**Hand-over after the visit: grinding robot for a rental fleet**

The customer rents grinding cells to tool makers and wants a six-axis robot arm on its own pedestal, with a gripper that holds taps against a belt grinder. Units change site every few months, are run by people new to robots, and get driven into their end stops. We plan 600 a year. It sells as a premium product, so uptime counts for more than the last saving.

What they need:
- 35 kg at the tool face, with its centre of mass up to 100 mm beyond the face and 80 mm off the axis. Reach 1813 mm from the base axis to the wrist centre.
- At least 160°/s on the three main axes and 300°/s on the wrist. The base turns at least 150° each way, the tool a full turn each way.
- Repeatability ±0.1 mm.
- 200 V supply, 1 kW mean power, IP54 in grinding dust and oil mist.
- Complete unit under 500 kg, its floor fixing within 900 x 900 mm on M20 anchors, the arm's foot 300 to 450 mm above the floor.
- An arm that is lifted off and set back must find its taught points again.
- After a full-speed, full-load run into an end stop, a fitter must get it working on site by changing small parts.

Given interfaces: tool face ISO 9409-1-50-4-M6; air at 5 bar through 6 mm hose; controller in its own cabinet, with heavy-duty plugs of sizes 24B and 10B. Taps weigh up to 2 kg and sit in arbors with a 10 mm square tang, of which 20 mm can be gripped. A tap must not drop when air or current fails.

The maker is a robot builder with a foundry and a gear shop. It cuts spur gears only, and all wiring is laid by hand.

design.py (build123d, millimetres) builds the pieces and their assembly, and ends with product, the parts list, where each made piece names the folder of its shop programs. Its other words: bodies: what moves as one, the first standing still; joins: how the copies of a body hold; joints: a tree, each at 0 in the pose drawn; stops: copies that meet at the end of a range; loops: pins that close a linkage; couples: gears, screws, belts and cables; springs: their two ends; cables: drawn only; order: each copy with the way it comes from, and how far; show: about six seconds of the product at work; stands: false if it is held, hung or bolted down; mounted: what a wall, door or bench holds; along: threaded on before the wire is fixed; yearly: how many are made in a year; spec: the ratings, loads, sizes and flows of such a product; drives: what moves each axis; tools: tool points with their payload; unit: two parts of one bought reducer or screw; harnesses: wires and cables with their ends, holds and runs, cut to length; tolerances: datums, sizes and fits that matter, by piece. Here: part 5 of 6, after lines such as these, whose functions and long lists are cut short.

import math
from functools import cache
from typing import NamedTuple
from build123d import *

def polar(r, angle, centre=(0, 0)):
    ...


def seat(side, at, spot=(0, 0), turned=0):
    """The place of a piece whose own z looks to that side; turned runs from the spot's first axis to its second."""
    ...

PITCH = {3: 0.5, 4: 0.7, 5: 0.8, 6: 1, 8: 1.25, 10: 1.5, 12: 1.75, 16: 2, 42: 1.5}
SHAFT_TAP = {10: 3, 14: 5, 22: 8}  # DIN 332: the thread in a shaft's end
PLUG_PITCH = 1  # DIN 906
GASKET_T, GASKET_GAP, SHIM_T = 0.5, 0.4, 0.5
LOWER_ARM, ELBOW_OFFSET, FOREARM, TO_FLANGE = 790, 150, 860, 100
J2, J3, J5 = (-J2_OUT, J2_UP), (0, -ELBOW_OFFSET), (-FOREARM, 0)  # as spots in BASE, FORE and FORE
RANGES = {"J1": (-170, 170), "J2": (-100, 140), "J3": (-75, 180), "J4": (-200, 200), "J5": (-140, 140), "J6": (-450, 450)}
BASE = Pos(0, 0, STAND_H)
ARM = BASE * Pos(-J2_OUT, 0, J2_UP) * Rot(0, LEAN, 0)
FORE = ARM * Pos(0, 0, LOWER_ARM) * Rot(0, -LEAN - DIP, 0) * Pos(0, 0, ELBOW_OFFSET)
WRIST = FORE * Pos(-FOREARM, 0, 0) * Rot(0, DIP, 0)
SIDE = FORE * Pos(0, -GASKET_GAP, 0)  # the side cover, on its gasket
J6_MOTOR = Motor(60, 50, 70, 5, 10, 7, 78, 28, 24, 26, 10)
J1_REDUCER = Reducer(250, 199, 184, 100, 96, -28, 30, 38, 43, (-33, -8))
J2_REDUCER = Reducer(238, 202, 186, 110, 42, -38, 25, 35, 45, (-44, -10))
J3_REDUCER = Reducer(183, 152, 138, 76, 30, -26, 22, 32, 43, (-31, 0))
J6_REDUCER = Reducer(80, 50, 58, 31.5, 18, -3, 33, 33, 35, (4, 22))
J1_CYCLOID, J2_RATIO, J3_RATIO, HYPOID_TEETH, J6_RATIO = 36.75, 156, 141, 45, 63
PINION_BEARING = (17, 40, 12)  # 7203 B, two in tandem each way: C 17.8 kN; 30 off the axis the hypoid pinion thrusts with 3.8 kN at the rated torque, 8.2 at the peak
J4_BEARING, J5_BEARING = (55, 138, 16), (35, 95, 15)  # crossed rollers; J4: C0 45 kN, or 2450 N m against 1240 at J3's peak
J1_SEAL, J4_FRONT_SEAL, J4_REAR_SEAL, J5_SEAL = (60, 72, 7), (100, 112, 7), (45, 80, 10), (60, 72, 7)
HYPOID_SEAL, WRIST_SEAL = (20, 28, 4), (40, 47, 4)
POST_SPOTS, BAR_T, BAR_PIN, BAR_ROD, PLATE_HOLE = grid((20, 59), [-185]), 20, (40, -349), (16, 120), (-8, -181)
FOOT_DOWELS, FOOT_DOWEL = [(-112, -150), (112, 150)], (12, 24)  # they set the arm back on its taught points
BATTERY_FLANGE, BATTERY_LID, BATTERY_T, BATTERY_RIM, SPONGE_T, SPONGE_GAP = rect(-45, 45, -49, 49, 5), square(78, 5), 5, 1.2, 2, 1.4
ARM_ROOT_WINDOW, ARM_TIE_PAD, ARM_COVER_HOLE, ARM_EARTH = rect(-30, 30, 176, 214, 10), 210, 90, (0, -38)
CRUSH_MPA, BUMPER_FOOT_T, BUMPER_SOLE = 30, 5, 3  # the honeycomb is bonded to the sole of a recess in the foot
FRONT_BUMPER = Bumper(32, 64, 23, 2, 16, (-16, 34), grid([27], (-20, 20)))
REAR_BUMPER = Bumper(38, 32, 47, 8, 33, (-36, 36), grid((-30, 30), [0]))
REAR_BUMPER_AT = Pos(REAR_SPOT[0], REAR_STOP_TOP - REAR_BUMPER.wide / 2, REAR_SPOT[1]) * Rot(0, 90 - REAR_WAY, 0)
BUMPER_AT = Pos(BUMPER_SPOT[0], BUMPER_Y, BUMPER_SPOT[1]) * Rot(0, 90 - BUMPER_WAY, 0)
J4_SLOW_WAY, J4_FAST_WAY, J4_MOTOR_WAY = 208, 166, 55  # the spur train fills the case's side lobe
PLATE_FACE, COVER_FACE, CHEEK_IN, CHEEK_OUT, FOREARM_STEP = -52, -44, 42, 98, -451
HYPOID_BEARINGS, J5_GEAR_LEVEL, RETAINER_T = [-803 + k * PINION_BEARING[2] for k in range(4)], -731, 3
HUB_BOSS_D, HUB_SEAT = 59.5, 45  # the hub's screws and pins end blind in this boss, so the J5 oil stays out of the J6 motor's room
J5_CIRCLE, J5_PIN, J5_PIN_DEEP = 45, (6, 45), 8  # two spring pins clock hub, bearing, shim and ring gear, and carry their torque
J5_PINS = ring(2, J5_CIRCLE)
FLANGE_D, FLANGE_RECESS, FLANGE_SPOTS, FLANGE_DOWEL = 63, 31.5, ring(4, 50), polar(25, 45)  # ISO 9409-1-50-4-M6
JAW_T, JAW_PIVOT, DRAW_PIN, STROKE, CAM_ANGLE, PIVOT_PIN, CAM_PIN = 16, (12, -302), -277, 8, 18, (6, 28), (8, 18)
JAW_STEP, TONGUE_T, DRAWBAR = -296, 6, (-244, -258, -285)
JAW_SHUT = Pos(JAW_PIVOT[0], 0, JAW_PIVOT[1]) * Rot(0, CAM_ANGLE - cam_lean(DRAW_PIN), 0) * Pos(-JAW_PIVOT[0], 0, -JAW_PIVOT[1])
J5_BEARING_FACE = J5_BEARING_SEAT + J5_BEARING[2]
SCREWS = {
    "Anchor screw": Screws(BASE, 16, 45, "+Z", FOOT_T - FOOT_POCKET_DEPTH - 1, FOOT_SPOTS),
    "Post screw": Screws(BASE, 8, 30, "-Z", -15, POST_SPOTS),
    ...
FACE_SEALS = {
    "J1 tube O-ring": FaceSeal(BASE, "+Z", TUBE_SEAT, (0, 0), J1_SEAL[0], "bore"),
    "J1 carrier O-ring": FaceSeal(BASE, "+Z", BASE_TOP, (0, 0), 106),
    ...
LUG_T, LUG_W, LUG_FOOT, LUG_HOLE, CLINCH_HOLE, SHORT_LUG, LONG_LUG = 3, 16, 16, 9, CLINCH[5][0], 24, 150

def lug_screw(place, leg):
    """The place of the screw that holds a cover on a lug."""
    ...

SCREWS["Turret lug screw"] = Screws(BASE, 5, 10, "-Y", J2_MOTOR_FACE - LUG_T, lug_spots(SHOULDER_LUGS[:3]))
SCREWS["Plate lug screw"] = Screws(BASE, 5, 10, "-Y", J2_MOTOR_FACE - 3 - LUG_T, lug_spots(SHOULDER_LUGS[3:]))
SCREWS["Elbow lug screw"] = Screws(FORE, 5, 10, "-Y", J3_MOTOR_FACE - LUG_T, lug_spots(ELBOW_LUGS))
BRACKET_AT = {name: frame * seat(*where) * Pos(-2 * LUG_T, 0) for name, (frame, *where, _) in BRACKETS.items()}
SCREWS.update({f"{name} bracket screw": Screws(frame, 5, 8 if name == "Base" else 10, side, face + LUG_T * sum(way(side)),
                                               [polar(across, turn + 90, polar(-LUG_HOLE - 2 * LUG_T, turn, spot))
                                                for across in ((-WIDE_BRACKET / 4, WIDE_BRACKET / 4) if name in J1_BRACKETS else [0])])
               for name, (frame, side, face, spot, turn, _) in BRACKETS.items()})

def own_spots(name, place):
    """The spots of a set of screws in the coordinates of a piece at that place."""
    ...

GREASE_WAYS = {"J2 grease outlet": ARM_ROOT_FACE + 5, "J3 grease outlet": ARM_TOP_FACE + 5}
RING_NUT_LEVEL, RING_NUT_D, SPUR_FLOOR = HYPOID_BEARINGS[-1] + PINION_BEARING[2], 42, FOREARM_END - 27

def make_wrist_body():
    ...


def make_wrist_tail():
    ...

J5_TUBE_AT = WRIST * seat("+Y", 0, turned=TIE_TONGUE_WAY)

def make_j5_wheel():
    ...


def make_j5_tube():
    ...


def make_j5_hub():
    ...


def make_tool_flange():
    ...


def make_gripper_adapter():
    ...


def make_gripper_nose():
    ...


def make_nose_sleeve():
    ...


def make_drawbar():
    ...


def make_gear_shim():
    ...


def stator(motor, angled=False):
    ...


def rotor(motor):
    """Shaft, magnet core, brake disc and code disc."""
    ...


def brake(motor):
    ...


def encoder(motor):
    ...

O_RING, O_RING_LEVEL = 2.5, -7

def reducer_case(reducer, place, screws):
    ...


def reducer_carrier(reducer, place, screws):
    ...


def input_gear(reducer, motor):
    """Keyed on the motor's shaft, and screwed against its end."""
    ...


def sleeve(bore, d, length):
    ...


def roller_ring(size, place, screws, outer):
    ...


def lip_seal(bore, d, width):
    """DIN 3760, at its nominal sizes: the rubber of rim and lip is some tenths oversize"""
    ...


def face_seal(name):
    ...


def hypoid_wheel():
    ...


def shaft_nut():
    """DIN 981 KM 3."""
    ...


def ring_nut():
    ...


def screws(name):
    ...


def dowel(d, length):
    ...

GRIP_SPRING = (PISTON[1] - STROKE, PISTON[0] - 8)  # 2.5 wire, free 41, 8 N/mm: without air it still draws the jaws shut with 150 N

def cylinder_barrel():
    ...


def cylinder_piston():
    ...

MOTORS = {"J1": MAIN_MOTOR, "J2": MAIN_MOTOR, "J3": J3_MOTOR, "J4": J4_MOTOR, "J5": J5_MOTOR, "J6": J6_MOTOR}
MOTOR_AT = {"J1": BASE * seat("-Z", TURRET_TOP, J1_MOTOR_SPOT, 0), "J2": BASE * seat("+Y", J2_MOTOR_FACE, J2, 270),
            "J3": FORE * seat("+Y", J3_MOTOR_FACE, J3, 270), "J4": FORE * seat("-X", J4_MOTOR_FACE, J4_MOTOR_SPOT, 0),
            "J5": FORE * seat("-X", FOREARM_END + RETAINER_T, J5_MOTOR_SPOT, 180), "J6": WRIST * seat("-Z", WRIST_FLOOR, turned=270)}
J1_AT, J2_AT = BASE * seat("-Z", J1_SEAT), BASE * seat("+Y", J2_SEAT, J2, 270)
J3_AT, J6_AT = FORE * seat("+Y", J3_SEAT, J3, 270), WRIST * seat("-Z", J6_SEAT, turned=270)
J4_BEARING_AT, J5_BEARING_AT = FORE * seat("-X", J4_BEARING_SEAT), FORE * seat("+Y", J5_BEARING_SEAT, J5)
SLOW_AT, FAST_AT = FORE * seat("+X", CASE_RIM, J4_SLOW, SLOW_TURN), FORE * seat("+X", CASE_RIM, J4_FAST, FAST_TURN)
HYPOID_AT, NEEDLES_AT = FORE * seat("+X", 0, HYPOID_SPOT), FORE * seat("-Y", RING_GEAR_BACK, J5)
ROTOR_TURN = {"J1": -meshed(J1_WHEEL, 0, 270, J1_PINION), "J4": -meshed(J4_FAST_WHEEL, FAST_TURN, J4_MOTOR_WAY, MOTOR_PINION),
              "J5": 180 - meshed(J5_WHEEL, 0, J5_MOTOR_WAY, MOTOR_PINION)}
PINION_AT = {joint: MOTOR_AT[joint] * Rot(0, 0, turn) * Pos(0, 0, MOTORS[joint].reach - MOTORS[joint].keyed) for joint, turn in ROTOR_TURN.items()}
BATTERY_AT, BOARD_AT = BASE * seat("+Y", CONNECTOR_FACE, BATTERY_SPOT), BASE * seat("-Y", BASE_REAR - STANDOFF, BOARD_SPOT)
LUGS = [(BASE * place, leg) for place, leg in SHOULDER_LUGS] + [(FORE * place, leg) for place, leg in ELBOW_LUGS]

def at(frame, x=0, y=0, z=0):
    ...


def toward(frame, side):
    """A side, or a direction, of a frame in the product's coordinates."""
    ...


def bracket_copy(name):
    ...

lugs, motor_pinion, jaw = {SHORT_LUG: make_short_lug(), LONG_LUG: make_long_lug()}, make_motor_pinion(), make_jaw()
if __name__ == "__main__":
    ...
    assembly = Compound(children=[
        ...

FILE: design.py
        *[HYPOID_AT * Pos(0, 0, x) * sleeve(PINION_BEARING[0], 26, PINION_BEARING[2]) for x in HYPOID_BEARINGS],  # Pinion bearing inner ring
        *[HYPOID_AT * Pos(0, 0, x) * sleeve(26.2, *PINION_BEARING[1:]) for x in HYPOID_BEARINGS],  # Pinion bearing outer ring
        HYPOID_AT * Pos(0, 0, HYPOID_BEARINGS[0] - SHIM_T) * sleeve(28, PINION_BEARING[1] - 0.1, SHIM_T),  # Pinion shim-1
        HYPOID_AT * seat("-Z", HYPOID_BEARINGS[0] - 1) * lip_seal(*HYPOID_SEAL),  # Pinion lip seal-1
        HYPOID_AT * Pos(0, 0, RING_NUT_LEVEL) * shaft_nut(),  # Shaft nut-1
        HYPOID_AT * Pos(0, 0, RING_NUT_LEVEL) * ring_nut(),  # Ring nut-1
        HYPOID_AT * Pos(0, 0, J5_GEAR_LEVEL) * make_j5_wheel(),  # J5 spur gear-1
        WRIST * seat("+Y", 0) * hypoid_wheel(),  # Hypoid ring gear-1
        WRIST * seat("-Y", J5_BEARING_FACE + SHIM_T) * make_gear_shim(),  # Gear shim-1
        J5_BEARING_AT * roller_ring(J5_BEARING, J5_BEARING_AT, "J5 bearing screw", True),  # J5 bearing outer ring-1
        J5_BEARING_AT * roller_ring(J5_BEARING, J5_BEARING_AT, "Ring gear screw", False),  # J5 bearing inner ring-1
        FORE * seat("+Y", CHEEK_IN, J5) * lip_seal(*J5_SEAL),  # J5 lip seal-1
        WRIST * seat("+Y", 0) * make_j5_hub(),  # J5 hub-1
        *[WRIST * seat("+Y", HUB_SEAT - J5_PIN_DEEP, spot) * dowel(*J5_PIN) for spot in J5_PINS],  # J5 drive pin
        J5_TUBE_AT * make_j5_tube(),  # J5 cable tube-1
        SIDE * seat("-Y", COVER_FACE, J5) * lip_seal(*WRIST_SEAL),  # Wrist lip seal-1
        WRIST * make_wrist_body(),  # Wrist body-1
        WRIST * make_wrist_tail(),  # Wrist tail-1
        J6_AT * reducer_case(J6_REDUCER, J6_AT, "J6 case screw"),  # J6 reducer case-1
        J6_AT * reducer_carrier(J6_REDUCER, J6_AT, "Flange screw"),  # J6 reducer carrier-1
        J6_AT * input_gear(J6_REDUCER, J6_MOTOR),  # J6 reducer input-1
        WRIST * make_tool_flange(),  # Tool flange-1
        WRIST * seat("+Z", -TO_FLANGE - 6, FLANGE_DOWEL) * dowel(6, 12),  # Short dowel-1
        WRIST * make_gripper_adapter(),  # Gripper adapter-1
        WRIST * cylinder_barrel(),  # Cylinder barrel-1
        WRIST * cylinder_piston(),  # Cylinder piston-1
        WRIST * Pos(0, 0, GRIP_SPRING[0]) * sleeve(23, 28, GRIP_SPRING[1] - GRIP_SPRING[0]),  # Cylinder spring-1
        WRIST * make_gripper_nose(),  # Gripper nose-1
        WRIST * make_nose_sleeve(),  # Nose sleeve-1
        WRIST * make_drawbar(),  # Drawbar-1
        WRIST * seat("+Y", -CAM_PIN[1] / 2, (0, DRAW_PIN)) * dowel(*CAM_PIN),  # Cam pin-1
        *[WRIST * Rot(0, 0, turn) * JAW_SHUT * jaw for turn in (0, 180)],  # Jaw
        *[WRIST * Rot(0, 0, turn) * seat("+Y", -PIVOT_PIN[1] / 2, JAW_PIVOT) * dowel(*PIVOT_PIN) for turn in (0, 180)],  # Pivot pin
        face_seal("J1 tube O-ring"),  # J1 tube O-ring-1
        face_seal("J1 carrier O-ring"),  # J1 carrier O-ring-1
        face_seal("J1 motor O-ring"),  # J1 motor O-ring-1
        face_seal("J2 motor O-ring"),  # J2 motor O-ring-1
        face_seal("J2 carrier O-ring"),  # J2 carrier O-ring-1
        face_seal("J3 carrier O-ring"),  # J3 carrier O-ring-1
        face_seal("J3 motor O-ring"),  # J3 motor O-ring-1
        face_seal("J4 motor O-ring"),  # J4 motor O-ring-1
        face_seal("J4 inner O-ring"),  # J4 inner O-ring-1
        face_seal("J4 outer O-ring"),  # J4 outer O-ring-1
        face_seal("J5 hub O-ring"),  # J5 hub O-ring-1
        face_seal("J5 tube O-ring"),  # J5 tube O-ring-1
        face_seal("J6 motor O-ring"),  # J6 motor O-ring-1
        face_seal("J6 case O-ring"),  # J6 case O-ring-1
        MOTOR_AT["J1"] * stator(MOTORS["J1"], angled=True),  # J1 motor stator-1
        MOTOR_AT["J1"] * Rot(0, 0, ROTOR_TURN["J1"]) * rotor(MOTORS["J1"]),  # J1 motor rotor-1
        MOTOR_AT["J1"] * brake(MOTORS["J1"]),  # J1 brake-1
        MOTOR_AT["J1"] * encoder(MOTORS["J1"]),  # J1 encoder-1
        MOTOR_AT["J2"] * stator(MOTORS["J2"]),  # J2 motor stator-1
        MOTOR_AT["J2"] * rotor(MOTORS["J2"]),  # J2 motor rotor-1
        MOTOR_AT["J2"] * brake(MOTORS["J2"]),  # J2 brake-1
        MOTOR_AT["J2"] * encoder(MOTORS["J2"]),  # J2 encoder-1
        MOTOR_AT["J3"] * stator(MOTORS["J3"]),  # J3 motor stator-1
        MOTOR_AT["J3"] * rotor(MOTORS["J3"]),  # J3 motor rotor-1
        MOTOR_AT["J3"] * brake(MOTORS["J3"]),  # J3 brake-1
        MOTOR_AT["J3"] * encoder(MOTORS["J3"]),  # J3 encoder-1
        MOTOR_AT["J4"] * stator(MOTORS["J4"]),  # J4 motor stator-1
        MOTOR_AT["J4"] * Rot(0, 0, ROTOR_TURN["J4"]) * rotor(MOTORS["J4"]),  # J4 motor rotor-1
        MOTOR_AT["J4"] * brake(MOTORS["J4"]),  # J4 brake-1
        MOTOR_AT["J4"] * encoder(MOTORS["J4"]),  # J4 encoder-1
        MOTOR_AT["J5"] * stator(MOTORS["J5"]),  # J5 motor stator-1
        MOTOR_AT["J5"] * Rot(0, 0, ROTOR_TURN["J5"]) * rotor(MOTORS["J5"]),  # J5 motor rotor-1
        MOTOR_AT["J5"] * brake(MOTORS["J5"]),  # J5 brake-1
        MOTOR_AT["J5"] * encoder(MOTORS["J5"]),  # J5 encoder-1
        MOTOR_AT["J6"] * stator(MOTORS["J6"]),  # J6 motor stator-1
        MOTOR_AT["J6"] * rotor(MOTORS["J6"]),  # J6 motor rotor-1
        MOTOR_AT["J6"] * brake(MOTORS["J6"]),  # J6 brake-1
        MOTOR_AT["J6"] * encoder(MOTORS["J6"]),  # J6 encoder-1
        *screws("Anchor screw"),  # Anchor screw
        *screws("Post screw"),  # Post screw
        *screws("Bar screw"),  # Bar screw
        *screws("Bar set screw"),  # Bar set screw
        *screws("Connector plate screw"),  # Connector plate screw
        *screws("Socket screw"),  # Socket screw
        *screws("Battery box screw"),  # Battery box screw
        *screws("Battery lid screw"),  # Battery lid screw
        *screws("Board screw"),  # Board screw
        *screws("Earth screw"),  # Earth screw
        *screws("Base earth screw"),  # Base earth screw
        *screws("Foot earth screw"),  # Foot earth screw
        *screws("Stand earth screw"),  # Stand earth screw
        *screws("Stop dog screw"),  # Stop dog screw
        *screws("Stop pin screw"),  # Stop pin screw
        *screws("J1 tube screw"),  # J1 tube screw
        *screws("J1 carrier screw"),  # J1 carrier screw
        *screws("J1 case screw"),  # J1 case screw
        *screws("J1 gear screw"),  # J1 gear screw
        *screws("J1 motor screw"),  # J1 motor screw
        *screws("J1 grease plug"),  # J1 grease plug
        *screws("J1 grease outlet"),  # J1 grease outlet
        *screws("Pad screw"),  # Pad screw
        *screws("J3 buffer screw"),  # J3 buffer screw
        *screws("J6 grease plug"),  # J6 grease plug
        *screws("J6 grease outlet"),  # J6 grease outlet
        *screws("J2 motor screw"),  # J2 motor screw
        *screws("J2 grease plug"),  # J2 grease plug
        *screws("J2 case screw"),  # J2 case screw
        *screws("Back plate screw"),  # Back plate screw
        *screws("Outrigger screw"),  # Outrigger screw
        *screws("Front bumper screw"),  # Front bumper screw
        *screws("Rear bumper screw"),  # Rear bumper screw
        *screws("J2 carrier screw"),  # J2 carrier screw
        *screws("J2 grease outlet"),  # J2 grease outlet
        *screws("J3 grease outlet"),  # J3 grease outlet
        *screws("Arm earth screw"),  # Arm earth screw
        *screws("Arm cover screw"),  # Arm cover screw
        *screws("Buffer screw"),  # Buffer screw
        *screws("J3 carrier screw"),  # J3 carrier screw
        *screws("J3 case screw"),  # J3 case screw
        *screws("J3 motor screw"),  # J3 motor screw
        *screws("J3 grease plug"),  # J3 grease plug
        *screws("J4 motor screw"),  # J4 motor screw
        *screws("J4 bearing screw"),  # J4 bearing screw
        *screws("Forearm screw"),  # Forearm screw
        *screws("Case lid screw"),  # Case lid screw
        *screws("J4 oil plug"),  # J4 oil plug
        *screws("Box screw"),  # Box screw
        *screws("Near box screw"),  # Near box screw
        *screws("Far box screw"),  # Far box screw
        *screws("Panel screw"),  # Panel screw
        *screws("Tool socket screw"),  # Tool socket screw
        *screws("Guard screw"),  # Guard screw
        *screws("Valve plate screw"),  # Valve plate screw
        *screws("Valve screw"),  # Valve screw
        *screws("Hose plate screw"),  # Hose plate screw
        *screws("Side cover screw"),  # Side cover screw
        *screws("Wrist plate screw"),  # Wrist plate screw
        *screws("Clip screw"),  # Clip screw
        *screws("Wrist housing screw"),  # Wrist housing screw
        *screws("J5 motor screw"),  # J5 motor screw
        *screws("J5 plate screw"),  # J5 plate screw
        *screws("J5 tube screw"),  # J5 tube screw
        *screws("J5 bearing screw"),  # J5 bearing screw
        *screws("Cheek cover screw"),  # Cheek cover screw
        *screws("J5 oil plug"),  # J5 oil plug
        *screws("Ring gear screw"),  # Ring gear screw
        *screws("J6 motor screw"),  # J6 motor screw
        *screws("J2 input screw"),  # J2 input screw
        *screws("J3 input screw"),  # J3 input screw
        *screws("J6 input screw"),  # J6 input screw
        *screws("Tail screw"),  # Tail screw
        *screws("J6 case screw"),  # J6 case screw
        *screws("Flange screw"),  # Flange screw
        *screws("Adapter screw"),  # Adapter screw
        *screws("Gripper screw"),  # Gripper screw
        *screws("Sleeve screw"),  # Sleeve screw
        *screws("Turret lug screw"),  # Turret lug screw
        *screws("Plate lug screw"),  # Plate lug screw
        *screws("Elbow lug screw"),  # Elbow lug screw
        *screws("Base bracket screw"),  # Base bracket screw
        *screws("Turret bracket screw"),  # Turret bracket screw
        *screws("Root bracket screw"),  # Root bracket screw
        *screws("Arm bracket screw"),  # Arm bracket screw
        *screws("Elbow bracket screw"),  # Elbow bracket screw
        *screws("Box bracket screw"),  # Box bracket screw
        *screws("Forearm bracket screw"),  # Forearm bracket screw
    ])


# ---------------------------------------------------------------- product
YELLOW, DARK, GREY, STEEL, BLACK = "#e0b410 paint", "#303234 paint", "#45484d paint", "steel", "blackened steel"
GEAR_STEEL, CAST_ALLOY, BAR_ALLOY, SHEET_STEEL, MILD = "case-hardening steel 16MnCr5", "aluminium A356", "aluminium 6061-T6", "steel DC01", "mild steel S235"
MADE = {
    "Floor plate": ("floor_plate", MILD, GREY), "Pedestal column": ("column", MILD, GREY),
    "Mounting plate": ("mounting_plate", MILD, GREY), "Post": ("post", MILD, BLACK), "Bar": ("bar", MILD, BLACK),
    "Base": ("base", "cast iron", DARK), "Connector plate": ("connector_plate", MILD, "zinc steel"), "Battery board": ("battery_board", "FR4", "green"),
    "J1 cable tube": ("j1_tube", "steel C45", BLACK), "J1 centre gear": ("j1_wheel", GEAR_STEEL, STEEL), "J1 pinion": ("j1_pinion", GEAR_STEEL, STEEL),
    "Turret": ("turret", "ductile iron", YELLOW), "Back plate": ("back_plate", SHEET_STEEL, YELLOW), "Cable outrigger": ("outrigger", MILD, YELLOW),
    "Shoulder cover": ("shoulder_cover", "ABS", "#e0b814 plastic"), "Elbow cover": ("elbow_cover", "ABS", "#e0b814 plastic"),
    "Short lug": ("short_lug", SHEET_STEEL, "zinc steel"), "Long lug": ("long_lug", SHEET_STEEL, "zinc steel"),
    "Short cable bracket": ("short_bracket", SHEET_STEEL, "zinc steel"), "Long cable bracket": ("long_bracket", SHEET_STEEL, "zinc steel"),
    "Base cable bracket": ("base_bracket", SHEET_STEEL, "zinc steel"), "Turret cable bracket": ("turret_bracket", SHEET_STEEL, "zinc steel"),
    "Lower arm": ("lower_arm", "ductile iron", YELLOW), "Arm cover": ("arm_cover", SHEET_STEEL, YELLOW),
    "Elbow housing": ("elbow_housing", CAST_ALLOY, YELLOW), "Gear case lid": ("case_lid", BAR_ALLOY, YELLOW),
    "Box hood": ("box_hood", SHEET_STEEL, YELLOW), "Box floor": ("box_floor", SHEET_STEEL, YELLOW), "Side panel": ("side_panel", SHEET_STEEL, YELLOW),
    "Cable guard": ("cable_guard", MILD, "#55504c paint"), "Valve plate": ("valve_plate", MILD, BLACK),
    "J4 output gear": ("j4_wheel", GEAR_STEEL, STEEL), "J4 cable pipe": ("j4_pipe", "steel C45", BLACK), "Motor pinion": ("motor_pinion", GEAR_STEEL, STEEL),
    "J4 slow pinion shaft": ("j4_slow_shaft", GEAR_STEEL, STEEL), "J4 slow gear": ("j4_slow_wheel", GEAR_STEEL, STEEL),
    "J4 fast pinion shaft": ("j4_fast_shaft", GEAR_STEEL, STEEL), "J4 fast gear": ("j4_fast_wheel", GEAR_STEEL, STEEL),
    "Forearm": ("forearm", CAST_ALLOY, YELLOW), "Hose plate": ("hose_plate", SHEET_STEEL, YELLOW), "Side cover": ("side_cover", CAST_ALLOY, YELLOW),
    "Wrist plate": ("wrist_plate", SHEET_STEEL, YELLOW), "Wrist housing": ("wrist_housing", CAST_ALLOY, YELLOW), "Cheek cover": ("cheek_cover", "steel C45", YELLOW),
    "J5 motor plate": ("retainer_plate", SHEET_STEEL, "zinc steel"), "J5 spur gear": ("j5_wheel", GEAR_STEEL, STEEL),
    "Lid gasket": ("lid_gasket", "rubber NBR", "black rubber"), "Cheek gasket": ("cheek_gasket", "rubber NBR", "black rubber"),
    "Connector gasket": ("connector_gasket", "rubber NBR", "black rubber"), "Hose plate gasket": ("hose_gasket", "rubber NBR", "black rubber"),
    "Side cover gasket": ("side_gasket", "rubber NBR", "black rubber"), "Wrist plate gasket": ("wrist_gasket", "rubber NBR", "black rubber"),
    "Gear shim": ("gear_shim", SHEET_STEEL, STEEL), "J5 cable tube": ("j5_tube", "steel C45", BLACK),
    "J5 hub": ("j5_hub", "steel C45", BLACK), "Wrist body": ("wrist_body", CAST_ALLOY, YELLOW), "Wrist tail": ("wrist_tail", CAST_ALLOY, YELLOW),
    "Tool flange": ("tool_flange", "steel C45", BLACK), "Gripper adapter": ("gripper_adapter", BAR_ALLOY, "#1a1a1c anodised"),
    "Gripper nose": ("gripper_nose", "steel C45", BLACK), "Drawbar": ("drawbar", "alloy steel 42CrMo4", BLACK), "Jaw": ("jaw", GEAR_STEEL, BLACK),
    "Nose sleeve": ("nose_sleeve", MILD, BLACK), "J4 dust disc": ("dust_disc", "foam", "black rubber"),
    "J1 stop pin": ("stop_pin", "structural steel S355", BLACK), "J1 stop dog": ("stop_dog", "alloy steel 42CrMo4", BLACK), "J2 stop peg": ("stop_peg", "steel C45", BLACK),
}


def tapped_by(name, place, face):
    """The threads of a bought piece for a set of screws that enter at the level face of its own z."""
    s = SCREWS[name]
    inward = -(place.inverse() * s.frame * seat(s.side, 0)).z_axis.direction.Z
    return [{"male": False, "d": s.d, "pitch": PITCH[s.d], "from": [*spot, face], "to": [*spot, face + inward * 2 * s.d]} for spot in own_spots(name, place)]


def thread(male, d, pitch, start, end):
    return [{"male": male, "d": d, "pitch": pitch, "from": [0, 0, start], "to": [0, 0, end]}]


def unit(name, finish, grams, material="steel", **more):
    return {"bought": name, "finish": finish, "material": material, "grams": grams, **more}


def motor_pieces(joint, rating, grams):
    """rating: lasting power, lasting torque at a stand, and top speed."""
    name, motor = f"AC servo motor 200 V {rating}, shaft seal and absolute encoder", MOTORS[joint]
    shares = {"motor stator": ("black paint", 0.6), "motor rotor": (STEEL, 0.22), "brake": ("black paint", 0.14), "encoder": ("#c0201c plastic", 0.04)}
    pieces, d = {f"{joint} {part}": unit(name, finish, round(share * grams)) for part, (finish, share) in shares.items()}, SHAFT_TAP[motor.shaft]
    pieces[f"{joint} motor rotor"]["threads"] = thread(False, d, PITCH[d], motor.reach, motor.reach - 2.5 * d)
    return pieces


def screw_piece(s):
    if s.norm == "DIN906":
        return unit(f"taper plug DIN 906 M{s.d}x{PLUG_PITCH}, coated with thread sealant", BLACK, round(s.d / 3), threads=thread(True, s.d, PLUG_PITCH, 0, -s.length))
    return {"bought": f"{s.norm} M{s.d}x{s.length}", "finish": BLACK}


def reducer_pieces(joint, name, grams, reducer, place, screws):
    on_input = {"threads": tapped_by("J1 gear screw", place, reducer.input[0])} if joint == "J1" else {}
    return {f"{joint} reducer case": unit(name, BLACK, round(0.27 * grams)), f"{joint} reducer input": unit(name, STEEL, round(0.01 * grams), **on_input),
            f"{joint} reducer carrier": unit(name, BLACK, round(0.72 * grams), threads=tapped_by(screws, place, reducer.output))}


def bumper_piece(size, grams):
    force = size.long * size.wide * CRUSH_MPA / 1000
    return unit(f"crash absorber {round(force * size.stroke, -1):.0f} J, {force:.1f} kN over {size.stroke} mm: pre-crushed aluminium honeycomb {size.long} x {size.wide} x {size.high} "
                "between a steel foot and a hardened cap", "black paint", grams, "aluminium 5052-H32")


def seal_piece(size):
    return unit("lip seal DIN 3760 {} x {} x {}".format(*size), "brown rubber", round(size[1] / 4), "rubber FKM")


CYLINDER_NAME = f"compact air cylinder, double-acting with a spring that draws the rod in, bore 32, stroke {STROKE}, 5 bar"
VALVE_NAME, HYPOID_NAME, BATTERY_NAME = "5/2 solenoid valve 24 V 3 W with push fittings and silencers", f"hypoid reducer gear set, lapped pair, {HYPOID_TEETH}:1", "panel battery box for 4 D cells, IP65"
BOUGHT = {
    **motor_pieces("J1", "2.5 kW 9 N m 4500 rpm with 12 N m brake", 11500), **motor_pieces("J2", "3 kW 12 N m 5000 rpm with 16 N m brake", 12500),
    **motor_pieces("J3", "1.4 kW 5 N m 5000 rpm with 8 N m brake", 5600), **motor_pieces("J4", "750 W 2.4 N m 5000 rpm with 3 N m brake", 3200),
    **motor_pieces("J5", "1 kW 3.2 N m 5000 rpm with 3.2 N m brake", 3500), **motor_pieces("J6", "400 W 1.3 N m 5000 rpm with 1.5 N m brake", 1600),
    **reducer_pieces("J1", "hollow cycloidal reducer, size 100C, 36.75:1, 980 N m, with main bearings", 19500, J1_REDUCER, J1_AT, "J1 carrier screw"),
    **reducer_pieces("J2", "cycloidal reducer, size 160N, 156:1, 1600 N m, with main bearings", 22000, J2_REDUCER, J2_AT, "J2 carrier screw"),
    **reducer_pieces("J3", "cycloidal reducer, size 60N, 141:1, 600 N m, with main bearings", 8900, J3_REDUCER, J3_AT, "J3 carrier screw"),
    **reducer_pieces("J6", "cycloidal reducer, 80 across, 63:1, 78 N m, with main bearings", 1400, J6_REDUCER, J6_AT, "Flange screw"),
    **{f"{joint} O-ring": {"bought": f"ORING {reducer.spigot_d - 4}x{O_RING}"} for joint, reducer in (("J1", J1_REDUCER), ("J2", J2_REDUCER), ("J3", J3_REDUCER))},
    **{name: {"bought": f"ORING {seal.bore}x{seal.cord}"} for name, seal in FACE_SEALS.items()},
    **{f"Pinion bearing {which} ring": unit("angular-contact ball bearing 7203 B, 17 x 40 x 12, matched, sealed and greased", STEEL, 32) for which in ("inner", "outer")},
    "Pinion shim": unit("shim ring DIN 988 28 x 40 x 0.5", STEEL, 2.5), "Pinion lip seal": seal_piece(HYPOID_SEAL), "Wrist lip seal": seal_piece(WRIST_SEAL),
    **{f"{joint} bearing {which} ring": unit("crossed-roller bearing {} x {} x {}, rings drilled to order".format(*size), STEEL, grams)
       for joint, size, grams in (("J4", J4_BEARING, 730), ("J5", J5_BEARING, 310)) for which in ("inner", "outer")},
    "Ball bearing inner ring": {"bought": "BEARING 6001"}, "Ball bearing outer ring": {"bought": "BEARING 6001"},
    **{f"Roller bearing {which} ring": unit("cylindrical roller bearing NJ 202, 15 x 35 x 11", STEEL, 24) for which in ("inner", "outer")},
    "J1 lip seal": seal_piece(J1_SEAL), "J4 front lip seal": seal_piece(J4_FRONT_SEAL), "J4 rear lip seal": seal_piece(J4_REAR_SEAL), "J5 lip seal": seal_piece(J5_SEAL),
    "Hypoid pinion": unit(HYPOID_NAME, STEEL, 180, threads=thread(True, PINION_BEARING[0], 1, RING_NUT_LEVEL - 2, J5_GEAR_LEVEL)), "Hypoid ring gear": unit(HYPOID_NAME, STEEL, 520),
    "Ring nut": unit("slotted ring nut M42x1.5", BLACK, 50, threads=thread(True, RING_NUT_D, PITCH[RING_NUT_D], 15, 8)),
    "Clinch nut": {"bought": "CLINCH M5"}, "Motor plate nut": {"bought": "CLINCH M6"},
    "Needle bearing": unit("needle roller bearing NK 26/16, 26 x 34 x 16", STEEL, 34), "Needle bearing inner ring": unit("inner ring IR 22 x 26 x 16 for a needle bearing", STEEL, 18),
    "Lock nut": unit("lock nut M12x1", "zinc steel", 5, threads=thread(False, 12, 1, 0, 5)),
    "Shaft nut": unit("lock nut DIN 981 KM 3, M17x1", BLACK, 13, threads=thread(False, PINION_BEARING[0], 1, 0, 5)),
    "Key": unit("parallel key DIN 6885 5 x 5 x 8", STEEL, 1.4), "Small key": unit("parallel key DIN 6885 3 x 3 x 8", STEEL, 0.6), "Dowel": {"bought": "ISO2338 6x16"}, "Short dowel": {"bought": "ISO2338 6x12"},
    "Pivot pin": unit("hardened dowel pin ISO 8734 6 x 28", STEEL, 6), "Cam pin": unit("hardened dowel pin ISO 8734 8 x 18", STEEL, 7),
    "Bar pin": {"bought": "ISO2338 {}x{}".format(*BAR_ROD)}, "Earth washer": unit("toothed contact washer M5", "zinc steel", 0.4),
    "Lifting eye": unit("eye bolt DIN 580 M8", "zinc steel", 60, threads=thread(True, 8, 1.25, 0, -13)),
    "Stop buffer": unit("rubber buffer 54 x 30 on a steel core", "black rubber", 130, "rubber NBR"),
    "J2 stop bumper": bumper_piece(FRONT_BUMPER, 145), "J2 rear stop bumper": bumper_piece(REAR_BUMPER, 170),
    "J2 stop buffer": unit("rubber end cap for a 50 mm bar, 2 thick, with a 26 mm hole", "black rubber", 16, "rubber NBR"),
    "J1 stop buffer": unit("polyurethane bush 25.5 x 32 x 30, 90 Shore A", "black rubber", 11, "TPU"),
    "Foot dowel": {"bought": "ISO2338 {}x{}".format(*FOOT_DOWEL)}, "J5 drive pin": unit("coiled pin ISO 8748, heavy duty, 6 x 45", STEEL, 8),
    "J1 dust ring": unit("split sponge ring 54 x 15", "black rubber", 4, "foam"),
    "Hood grommet": unit("slit grommet for a 30 mm slot", "black rubber", 14, "rubber NBR"), "Floor grommet": unit("slit grommet for a 44 mm slot", "black rubber", 34, "rubber NBR"),
    "Oil sight glass": unit("oil sight plug M12", "white plastic", 8, "PA6", threads=thread(True, 12, 1.75, 0, -8)),
    "Power socket": unit("heavy-duty panel socket 24B with gasket, IP65, 500 V, modular: 12 crimp contacts of 40 A and 24 of 16 A", "grey paint", 330, "aluminium A380"),
    "Signal socket": unit("heavy-duty panel socket 10B with gasket and screen bar, IP65, 42 crimp contacts, 250 V 10 A", "grey paint", 170, "aluminium A380"),
    "Battery box": unit(BATTERY_NAME, "black plastic", 125, "ABS", threads=tapped_by("Battery lid screw", BATTERY_AT, BATTERY_T)), "Battery lid": unit("lid of the battery box", "black plastic", 25, "ABS"),
    **{f"Battery {which} gasket": unit(f"closed-cell EPDM sponge gasket, 2 thick, sold with the {which}", "black rubber", 1, "foam") for which in ("box", "lid")},
    "Cell": unit("alkaline cell D (LR20) 1.5 V", STEEL, 140), "Board spacer": unit("nylon spacer 3.2 x 6 x 8", "white plastic", 0.2, "PA6"),
    "Air inlet": unit("bulkhead push fitting for 6 mm hose", "nickel", 30, "brass C360", threads=thread(True, 12, 1, 0, -14)),
    "Air outlet": unit("bulkhead push elbow for 6 mm hose", "light grey plastic", 30, "brass C360", threads=thread(True, 12, 1, 0, -14)),
    "Tool socket": unit("round tool connector, 12 pins, IP67, socket with potting cup and angled plug", "black paint", 30, "aluminium A380"),
    "Tool plug": unit("round tool connector, 12 pins, IP67, socket with potting cup and angled plug", "black paint", 60, "aluminium A380"),
    "Valve": unit(VALVE_NAME, "aluminium", 130, "aluminium A380"), "Valve coil": unit(VALVE_NAME, "black plastic", 90, "PA6"),
    "Cylinder barrel": unit(CYLINDER_NAME, "aluminium", 260, BAR_ALLOY),
    "Cylinder piston": unit(CYLINDER_NAME, STEEL, 80, threads=thread(True, 8, 1.25, DRAWBAR[0], DRAWBAR[0] - 8)),
    "Cylinder spring": unit(CYLINDER_NAME, STEEL, 15),
    "Hose union": unit("twin hose union in a grommet for a 36 mm hole", "black rubber", 9, "rubber NBR"),
    "Hose clip": unit("nylon P-clip 12.5 mm", "white plastic", 1.5, "PA6"), "Cover screw": {"bought": "ISO7380 M5x10", "finish": BLACK},
    "Set screw": {"bought": "ISO4026 M6x6", "finish": BLACK}, "Small set screw": {"bought": "ISO4026 M3x4", "finish": BLACK},
    "Grommet": unit(f"open grommet for a {ARM_COVER_HOLE} mm hole in 2 mm sheet", "black rubber", 12, "rubber NBR"),
    # Cap screws are class 12.9. Screws in metal, the ring nut and the drawbar go in with medium thread lock, which also seals the
    # threads that reach a gear room; screws through ABS have a nylon patch, and earth screws are dry. In the aluminium castings (T6) they are
    # tightened as class 8.8: M4 3, M5 6, M6 10, M8 25 N m. The base's foot and the wrist's tail and housing are bedded in liquid gasket
    **{name: screw_piece(s) for name, s in SCREWS.items()},
}


def copies(*names):
    """Names of copies: a set of screws stands for all of them, and a bare name for its first copy."""
    listed = []
    for name in names:
        count = len(SCREWS[name].spots) if name in SCREWS else 1
        listed += [name] if name[0] == "@" or name.rpartition("-")[2].isdigit() else [f"{name}-{k + 1}" for k in range(count)]
    return listed


def numbered(name, *numbers):
    return [f"{name}-{k}" for k in numbers]


def still(joint):
    """The parts of a motor that don't turn."""
    return [f"{joint} motor stator", f"{joint} brake", f"{joint} encoder"]


def put(frame, side, travel, *names):
    return {"put": copies(*names), "from": toward(frame, side), "travel": travel}


def first(*names):
    return {"put": copies(*names)}


def tighten(name):
    return put(SCREWS[name].frame, SCREWS[name].side, SCREWS[name].length + 15, name)


def group(name, *steps):
    return {"group": name, "steps": list(steps)}


def seal_step(name):
    return put(FACE_SEALS[name].frame, FACE_SEALS[name].side, 90, name)


def motor_steps(joint):
    """The gear slides onto the motor's keyed shaft and is screwed fast; the motor goes onto its spigot."""
    place, (_, gear, fixing), o_rings = MOTOR_AT[joint], ROTORS[joint], [name for name in FACE_SEALS if name == f"{joint} motor O-ring"]
    fix = put(PINION_AT[joint], "+Y", 20, fixing) if joint in PINION_AT else tighten(fixing)
    return [group(f"{joint} motor", first(*still(joint), f"{joint} motor rotor"), *(put(place, "+Z", 50, name) for name in (*o_rings, gear)), fix),
            put(place, "-Z", 100, f"@{joint} motor"), tighten(f"{joint} motor screw")]


def bearing_step(k, side, travel=20, kind="Ball"):
    return put(FORE, side, travel, f"{kind} bearing inner ring-{k}", f"{kind} bearing outer ring-{k}")


def bracket_steps(name):
    return [put(BRACKET_AT[name], "+Z", 140, bracket_copy(name)), tighten(f"{name} bracket screw")]


def lug_copy(k):
    legs = [leg for _, leg in LUGS[:k]]
    return f"{'Long' if legs[-1] == LONG_LUG else 'Short'} lug-{legs.count(legs[-1])}"


def lug_steps(*numbers):
    return [step for k in numbers for step in (group(f"lug {k}", first(lug_copy(k)), put(lug_screw(*LUGS[k - 1]), "-Z", 8, f"Clinch nut-{k}")),
                                               put(LUGS[k - 1][0], "+Z", 20, f"@lug {k}"))]

def cover_screws(*numbers):
    return [put(lug_screw(*LUGS[k - 1]), "+Z", 20, f"Cover screw-{k}") for k in numbers]


def hinge(name, on, moves, frame, side, drawn=0):
    return {"name": name, "type": "hinge", "on": on, "moves": moves, "at": at(frame), "axis": toward(frame, side), **({"range": [end - drawn for end in RANGES[name]]} if name in RANGES else {})}


def mesh(follows, drive, pinion, wheel, *between):
    return {"follows": follows, "drive": drive, "ratio": -wheel.teeth / pinion.teeth, "between": copies(*between)}


def reduces(follows, joint, ratio):
    return {"follows": follows, "drive": joint, "ratio": ratio, "between": copies(f"{joint} reducer input", f"{joint} reducer carrier"), "unit": True}


def pressed(into, *names):
    return [[name, *copies(into), "press"] for name in copies(*names)]


def bored_centres(face, seats):
    """The seats of the J4 train, measured from that of the slow shaft; their centres move the backlash by 0.011 at most."""
    return {"general": "ISO 2768-mK", "datums": [face, list(seats[0])], "features": [{"at": list(spot), "size": "H7", "position": 0.03} for spot in seats]}


BODIES = {
    "base": copies("Base"),
    "turret": copies("Turret", "J1 reducer case", "J1 O-ring", "J1 lip seal", "J1 case screw", *still("J1"), "J1 motor screw", "J1 grease plug", "Lifting eye",
                     "J2 reducer case", "J2 O-ring", "J2 case screw", *still("J2"), "J2 motor screw", "J2 grease plug", "Back plate", "Back plate screw",
                     "Cable outrigger", "Outrigger screw", "Shoulder cover", *numbered("Short lug", 1, 2, 3), "Long lug-1", "Turret lug screw", "Plate lug screw",
                     *numbered("Cover screw", 1, 2, 3, 4), *numbered("Clinch nut", 1, 2, 3, 4), "Clinch nut-8", "Turret cable bracket", "Turret bracket screw",
                     "J1 motor O-ring", "J2 motor O-ring", "J1 stop pin", "J1 stop buffer", "Stop pin screw", "J2 stop bumper", "Pad screw",
                     "J2 rear stop bumper", "Front bumper screw", "Rear bumper screw"),
    "lower arm": copies("Lower arm", "J2 reducer carrier", "J2 carrier screw", "Arm cover", "Arm cover screw", "J2 stop peg", "J2 stop buffer", "Buffer screw", "J3 reducer carrier", "J3 carrier screw",
                        *numbered("Short cable bracket", 1, 2), "Root bracket screw", "Arm bracket screw", *GREASE_WAYS,
                        "J2 carrier O-ring", "J3 carrier O-ring", "Grommet", "Earth washer-2", "Arm earth screw"),
    "elbow": copies("Elbow housing", "J3 reducer case", "J3 O-ring", "J3 case screw", *still("J3"), "J3 motor screw", "J3 grease plug", *still("J4"), "J4 motor screw",
                    "Elbow cover", *numbered("Short lug", 4, 5), "Long lug-2", "Elbow lug screw", *numbered("Cover screw", 5, 6, 7), "Gear case lid", "Case lid screw",
                    *numbered("Dowel", 1, 2), "J4 bearing outer ring", "J4 bearing screw", *numbered("Ball bearing outer ring", 1, 2), "J4 front lip seal",
                    "J4 rear lip seal", "J4 oil plug", "Oil sight glass", "Box hood", "Box floor", "Box screw", "Side panel", "Panel screw", "Tool socket", "Tool plug",
                    "Tool socket screw", "Air outlet", "Lock nut-2", "Cable guard", "Guard screw", "Valve plate", "Valve plate screw", "Valve", "Valve coil", "Valve screw",
                    *numbered("Clinch nut", 5, 6, 7), "Short cable bracket-3", "Elbow bracket screw", "Long cable bracket-1", "Box bracket screw",
                    "J3 motor O-ring", "J4 motor O-ring", "Lid gasket", "Near box screw", "Far box screw", *numbered("Roller bearing outer ring", 1, 2),
                    "Stop buffer", "J3 buffer screw", "Hood grommet", "Floor grommet", "J4 dust disc"),
    "forearm": copies("Forearm", "J4 output gear", "J4 cable pipe", "J4 bearing inner ring", "Forearm screw", "Hose plate", "Hose plate screw", "Side cover", "Side cover screw",
                      "Wrist plate", "Wrist plate screw", "Clip screw", "Wrist housing", "Wrist housing screw", *numbered("Dowel", 3, 4, 5, 6), "Cheek cover", "Cheek cover screw", "J5 oil plug",
                      *still("J5"), "J5 motor screw", "J5 motor plate", *numbered("Pinion bearing outer ring", 1, 2, 3, 4), "Ring nut", "J5 bearing outer ring", "J5 bearing screw", "J5 lip seal",
                      "Long cable bracket-2", "Forearm bracket screw", "Hose plate gasket", "Side cover gasket", "Wrist plate gasket", "Hose clip", "Hose union",
                      "J4 inner O-ring", "J4 outer O-ring", "Cheek gasket", "Pinion shim", "Pinion lip seal", "Wrist lip seal", "J5 plate screw", "Motor plate nut", "Needle bearing inner ring"),
    "wrist": copies("Wrist body", "J5 hub", "J5 bearing inner ring", "Hypoid ring gear", "Ring gear screw", "Wrist tail", "Tail screw", *still("J6"), "J6 motor screw",
                    "J6 reducer case", "J6 case screw", "Gear shim", "J5 cable tube", "J5 hub O-ring", "J6 motor O-ring", "J6 case O-ring",
                    *numbered("J5 drive pin", 1, 2), "J6 grease plug", "J6 grease outlet", "J5 tube O-ring", "J5 tube screw", "Needle bearing"),
    "flange": copies("Tool flange", "J6 reducer carrier", "Flange screw", "Short dowel-1", "Gripper adapter", "Adapter screw", "Cylinder barrel", "Cylinder spring", "Gripper nose", "Gripper screw",
                     *numbered("Pivot pin", 1, 2), "Nose sleeve", "Sleeve screw"),
    "piston": copies("Cylinder piston", "Drawbar", "Cam pin"), "jaw 1": ["Jaw-1"], "jaw 2": ["Jaw-2"],
    "J1 centre gear": copies("J1 reducer input", "J1 centre gear", "J1 gear screw"),
    "J4 slow shaft": copies("J4 slow pinion shaft", "J4 slow gear", "Key-1", *numbered("Roller bearing inner ring", 1, 2)),
    "J4 fast shaft": copies("J4 fast pinion shaft", "J4 fast gear", "Key-2", *numbered("Ball bearing inner ring", 1, 2)),
    "J5 pinion": copies("Hypoid pinion", "Shaft nut", "Small key", "J5 spur gear", *numbered("Pinion bearing inner ring", 1, 2, 3, 4)),
}
# For each motor: the link that carries it, the gear on its shaft, and the screw that holds the gear.
ROTORS = {"J1": ("turret", "J1 pinion", "Set screw"), "J2": ("turret", "J2 reducer input", "J2 input screw"), "J3": ("elbow", "J3 reducer input", "J3 input screw"),
          "J4": ("elbow", "Motor pinion-1", "Small set screw-1"), "J5": ("forearm", "Motor pinion-2", "Small set screw-2"), "J6": ("wrist", "J6 reducer input", "J6 input screw")}
ORDER = [
    group("stand", first("Floor plate"), put(BASE, "+Z", 30, "Pedestal column"), put(BASE, "+Z", 30, "Mounting plate"), put(BASE, "+Z", 30, *numbered("Foot dowel", 1, 2)),
          put(BASE, "+Z", 30, "Post"), tighten("Post screw"), put(BASE, "+Z", 30, "Bar"), tighten("Bar screw"), put(BASE, "+Z", 130, "Bar pin"), tighten("Bar set screw")),
    group("J1 reducer", first("J1 reducer case", "J1 reducer carrier", "J1 reducer input"), put(BASE, "+Z", 40, "J1 O-ring"), put(BASE, "+Z", 30, "J1 centre gear"), tighten("J1 gear screw")),
    group("turret", first("Turret"), put(BASE, "-Z", 70, "@J1 reducer"), tighten("J1 case screw"),
          put(BUMPER_AT, "+Z", 30, "J2 stop bumper"), tighten("Front bumper screw"), put(REAR_BUMPER_AT, "+Z", 60, "J2 rear stop bumper"), tighten("Rear bumper screw"),
          put(BASE, "-Z", 110, "J1 stop pin"), tighten("Stop pin screw"), put(BASE, "-Z", 40, "J1 stop buffer")),
    group("base", first("Base"), put(BASE, "+Z", 50, "J1 stop dog"), tighten("Stop dog screw"), tighten("J1 grease outlet"), seal_step("J1 tube O-ring"), seal_step("J1 carrier O-ring"),
          put(BASE, "+Z", 50, "J1 cable tube"), tighten("J1 tube screw"), put(BASE, "+Z", 140, "@turret"), tighten("J1 carrier screw"),
          put(BASE, "+Z", 30, "J1 lip seal")),
    first("@stand"), put(BASE, "+Z", 350, "@base"),
    # The front bumper's lug stands over one anchor screw: they are brought in over the foot from the sides, a pair from each
    *(put(BASE, "+Z", 60, *numbered("Anchor screw", *pair)) for pair in ((1, 2), (3, 4))),
    tighten("J1 grease plug"), tighten("J2 grease plug"), put(BASE, "+Z", 30, "Lifting eye"),
    put(BASE, "+Z", 20, *numbered("Earth washer", 5, 6)), tighten("Foot earth screw"), tighten("Stand earth screw"), put(BASE, "+Y", 60, *numbered("Earth washer", 3, 4)),
    put(BASE, "+Z", 20, "Cable outrigger"), tighten("Outrigger screw"), tighten("Pad screw"), put(BASE, "+Z", 30, "J1 dust ring"),
    group("back plate", first("Back plate"), put(BASE, "+Y", 10, "Clinch nut-8")), put(BASE, "-Y", 4, "@back plate"), tighten("Back plate screw"),
    *lug_steps(1, 2, 3, 4), put(BASE, "-Y", 240, *numbered("Turret lug screw", 1, 2)), put(BASE, "-Y", 60, "Turret lug screw-3"), put(BASE, "-Y", 240, "Plate lug screw"),
    *bracket_steps("Turret"), *motor_steps("J1"),
    group("J2 reducer", first("J2 reducer case", "J2 reducer carrier"), put(BASE, "-Y", 50, "J2 O-ring")), put(BASE, "+Y", 60, "@J2 reducer"), tighten("J2 case screw"),
    *motor_steps("J2"),
    group("lower arm", first("Lower arm"), put(ARM, "-Y", 20, "J2 stop peg"), tighten("Buffer screw"), put(ARM, "-Y", 40, "J2 stop buffer"), *bracket_steps("Arm"), *map(tighten, GREASE_WAYS),
          seal_step("J2 carrier O-ring"), seal_step("J3 carrier O-ring")),
    put(ARM, "+Y", 60, "@lower arm"), tighten("J2 carrier screw"), *bracket_steps("Root"), put(ARM, "+Y", 70, "Earth washer-2"),
    put(ARM, "+Y", 20, "Arm cover"), tighten("Arm cover screw"),
    group("J3 reducer", first("J3 reducer case", "J3 reducer carrier"), put(FORE, "-Y", 40, "J3 O-ring")),
    group("J4 output", first("J4 output gear"), put(FORE, "+X", 90, "J4 cable pipe")),
    # All that is pressed onto the two pinion shafts goes on at the bench. The rings of an NJ bearing come apart, so the rear outer ring
    # waits in the housing with its rollers. Each shaft's gear laps over the other shaft: they are meshed, and lowered together.
    group("slow shaft", first("J4 slow pinion shaft"), put(SLOW_AT, "+X", 20, "Key-1"), put(FORE, "-X", 30, "J4 slow gear"), bearing_step(1, "-X", kind="Roller"),
          put(FORE, "+X", 20, "Roller bearing inner ring-2")),
    group("fast shaft", first("J4 fast pinion shaft"), put(FAST_AT, "+X", 20, "Key-2"), put(FORE, "+X", 30, "J4 fast gear"), bearing_step(2, "+X"), bearing_step(1, "-X")),
    group("pinion shafts", first("@slow shaft"), put(FORE, (0, *polar(1, J4_FAST_WAY)), 40, "@fast shaft")),
    group("lid", first("Gear case lid"), put(FORE, "+X", 20, "J4 front lip seal")),
    group("forearm", first("Forearm"), seal_step("J4 inner O-ring"), seal_step("J4 outer O-ring")),
    group("elbow", first("Elbow housing"), put(FORE, "+Y", 50, "@J3 reducer"), tighten("J3 case screw"),
          put(FORE, "-X", 60, "J4 bearing outer ring", "J4 bearing inner ring"), tighten("J4 bearing screw"), put(FORE, "-X", 60, "Roller bearing outer ring-2"),
          put(FORE, "-X", 90, "@J4 output"), put(FORE, "-X", 70, "@pinion shafts"),
          put(FORE, "-X", 20, *numbered("Dowel", 1, 2)), put(FORE, "-X", 40, "Lid gasket"), put(FORE, "-X", 40, "@lid"), tighten("Case lid screw"),
          put(FORE, "-X", 40, "@forearm"), tighten("Forearm screw"), put(FORE, "+X", 70, "J4 rear lip seal"), tighten("J4 oil plug"), put(FORE, "-Y", 20, "Oil sight glass"),
          put(FORE, "+Y", 60, "Cable guard"), tighten("Guard screw"), put(FORE, "+Y", 20, "Stop buffer"), tighten("J3 buffer screw")),
    put(FORE, "-Y", 40, "@elbow"), tighten("J3 carrier screw"), tighten("J3 grease plug"),
    *lug_steps(5, 6, 7), tighten("Elbow lug screw"),
    *motor_steps("J3"), *motor_steps("J4"), *bracket_steps("Elbow"), *bracket_steps("Box"), *bracket_steps("Forearm"),
    group("wrist body", first("Wrist body"), seal_step("J5 tube O-ring"), put(WRIST, "-Y", 20, "J5 cable tube"), tighten("J5 tube screw"), seal_step("J6 case O-ring"), seal_step("J5 hub O-ring"),
          put(WRIST, "-Z", 20, "J6 reducer case", "J6 reducer carrier"), tighten("J6 case screw"), *motor_steps("J6"),
          put(WRIST, "+Z", 70, "Wrist tail"), tighten("Tail screw"), put(WRIST, "+Y", 20, "J5 hub"), put(WRIST, "+Y", 30, *numbered("J5 drive pin", 1, 2)),
          tighten("J6 grease plug"), tighten("J6 grease outlet")),
    group("hypoid pinion", first("Hypoid pinion"), *(bearing_step(k, "+X", 90, "Pinion") for k in (1, 2, 3, 4)),
          put(FORE, "+X", 50, "Shaft nut"), put(HYPOID_AT, "+X", 20, "Small key")),
    group("motor plate", first("J5 motor plate"), put(FORE, "-X", 10, "Motor plate nut")),
    group("wrist", first("Wrist housing"), put(FORE, "+Y", 60, "J5 lip seal"), put(FORE, "+Y", 60, "J5 bearing outer ring", "J5 bearing inner ring"), tighten("J5 bearing screw"),
          put(FORE, "+X", 110, "Pinion lip seal"), put(FORE, "+X", 110, "Pinion shim"),
          put(FORE, "+X", 130, "@hypoid pinion"), put(FORE, "+X", 60, "Ring nut"), put(FORE, "+X", 30, "J5 spur gear"), put(FORE, "+X", 20, "@motor plate"),
          *motor_steps("J5"), tighten("J5 plate screw")),
    group("ring gear", first("Hypoid ring gear"), put(FORE, "+Y", 30, "Needle bearing")), group("cheek cover", first("Cheek cover"), put(FORE, "-Y", 30, "Needle bearing inner ring")),
    put(FORE, "-X", 20, *numbered("Dowel", 3, 4)), put(FORE, "-X", 190, "@wrist"), tighten("Wrist housing screw"),
    put(FORE, "-Y", 110, "@wrist body"), put(FORE, "+Y", 50, "Gear shim"), put(FORE, "+Y", 50, "@ring gear"), tighten("Ring gear screw"),
    put(FORE, "+Y", 20, "Cheek gasket"), put(FORE, "+Y", 40, "@cheek cover"), tighten("Cheek cover screw"),
    tighten("J5 oil plug"), put(WRIST, "-Z", 20, "Tool flange"), tighten("Flange screw"),
    group("connector plate", first("Connector plate"), put(BASE, "+Y", 30, "Power socket", "Signal socket"), tighten("Socket screw"), put(BASE, "+Y", 30, "Battery box gasket"),
          put(BASE, "+Y", 70, "Battery box"), tighten("Battery box screw"), put(BASE, "+Y", 20, "Air inlet"), put(BASE, "-Y", 20, "Lock nut-1"), put(BASE, "-Y", 10, *numbered("Board spacer", 1, 2, 3, 4)),
          put(BASE, "-Y", 70, "Battery board"), tighten("Board screw"), put(BASE, "-Y", 10, "Earth washer"), tighten("Earth screw"), *bracket_steps("Base")),
    group("side panel", first("Side panel"), put(FORE, "+Y", 30, "Tool socket"), tighten("Tool socket screw"), put(FORE, "-Y", 20, "Air outlet"), put(FORE, "+Y", 20, "Lock nut-2")),
    put(FORE, "+Z", 20, "Valve plate"), tighten("Valve plate screw"), put(FORE, "+Z", 20, "Valve", "Valve coil"), tighten("Valve screw"),
    tighten("Arm earth screw"), tighten("Base earth screw"), put(ARM, "+Y", 20, "Grommet"), put(BASE, "+Y", 20, "Connector gasket"), put(BASE, "+Y", 130, "@connector plate"), tighten("Connector plate screw"),
    group("side cover", first("Side cover"), put(FORE, "+Y", 20, "Wrist lip seal")),
    put(FORE, "-Y", 20, *numbered("Dowel", 5, 6)), put(FORE, "-Y", 20, "Side cover gasket"),
    put(FORE, "-Y", 30, "@side cover"), tighten("Side cover screw"), put(FORE, "-Y", 20, "Wrist plate gasket"), put(FORE, "-Y", 20, "Wrist plate"), tighten("Wrist plate screw"),
    put(FORE, "-Y", 20, "Hose plate gasket"), put(FORE, "-Y", 20, "Hose plate"), tighten("Hose plate screw"), put(FORE, "-Y", 20, "Hose union", "Hose clip"), tighten("Clip screw"),
    put(FORE, "+X", 20, "J4 dust disc"), group("box", first("Box hood"), put(FORE, "-Z", 30, "Box floor")), put(FORE, "+X", 200, "@box"), tighten("Box screw"), tighten("Near box screw"), tighten("Far box screw"),
    put(FORE, "+Z", 10, "Hood grommet"), put(FORE, "-Z", 6, "Floor grommet"),
    put(FORE, "-Y", 220, "Elbow cover"), *cover_screws(5, 6, 7), put(FORE, "-Y", 160, "@side panel"), tighten("Panel screw"), put(FORE, "-Y", 20, "Tool plug"),
    put(BASE, "-Y", 240, "Shoulder cover"), *cover_screws(1, 2, 3, 4),
    put(BASE, "+Y", 70, *numbered("Cell", 1, 2, 3, 4)), put(BASE, "+Y", 20, "Battery lid gasket"), put(BASE, "+Y", 20, "Battery lid"), tighten("Battery lid screw"),
    put(WRIST, "-Z", 20, "Short dowel-1"), put(WRIST, "-Z", 20, "Gripper adapter"), tighten("Adapter screw"),
    group("gripper", first("Cylinder barrel", "Cylinder piston", "Cylinder spring"), put(WRIST, "-Z", 20, "Drawbar"), put(WRIST, "-Z", 60, "Gripper nose"), put(WRIST, "+X", 40, "Jaw-1"),
          put(WRIST, "-X", 40, "Jaw-2"), put(WRIST, "-Y", 40, "Cam pin", *numbered("Pivot pin", 1, 2)), put(WRIST, "-Z", 90, "Nose sleeve"), tighten("Sleeve screw")),
    put(WRIST, "-Z", 20, "@gripper"), tighten("Gripper screw"),
]
# Rated and peak torque in N m, and degrees a second. In work the controller eases J2 and J3 so that J1's bearing is tilted with
# no more than its 2450 N m; an emergency stop at J2's peak gives 4400 of the 4900 that it allows for such shocks.
RATINGS = {"J1": (980, 2450, 180), "J2": (1550, 3900, 180), "J3": (590, 1500, 200), "J4": (145, 330, 350), "J5": (130, 280, 350), "J6": (64, 150, 400)}

product = {
    "name": "Six-axis grinding robot arm, 35 kg, 1813 mm",
    "yearly": 600,
    "pieces": {**{name: {"folder": folder, "material": material, "finish": finish} for name, (folder, material, finish) in MADE.items()}, **BOUGHT},
    "bodies": {**BODIES, **{f"{joint} rotor": copies(f"{joint} motor rotor", *turning) for joint, (_, *turning) in ROTORS.items()}},
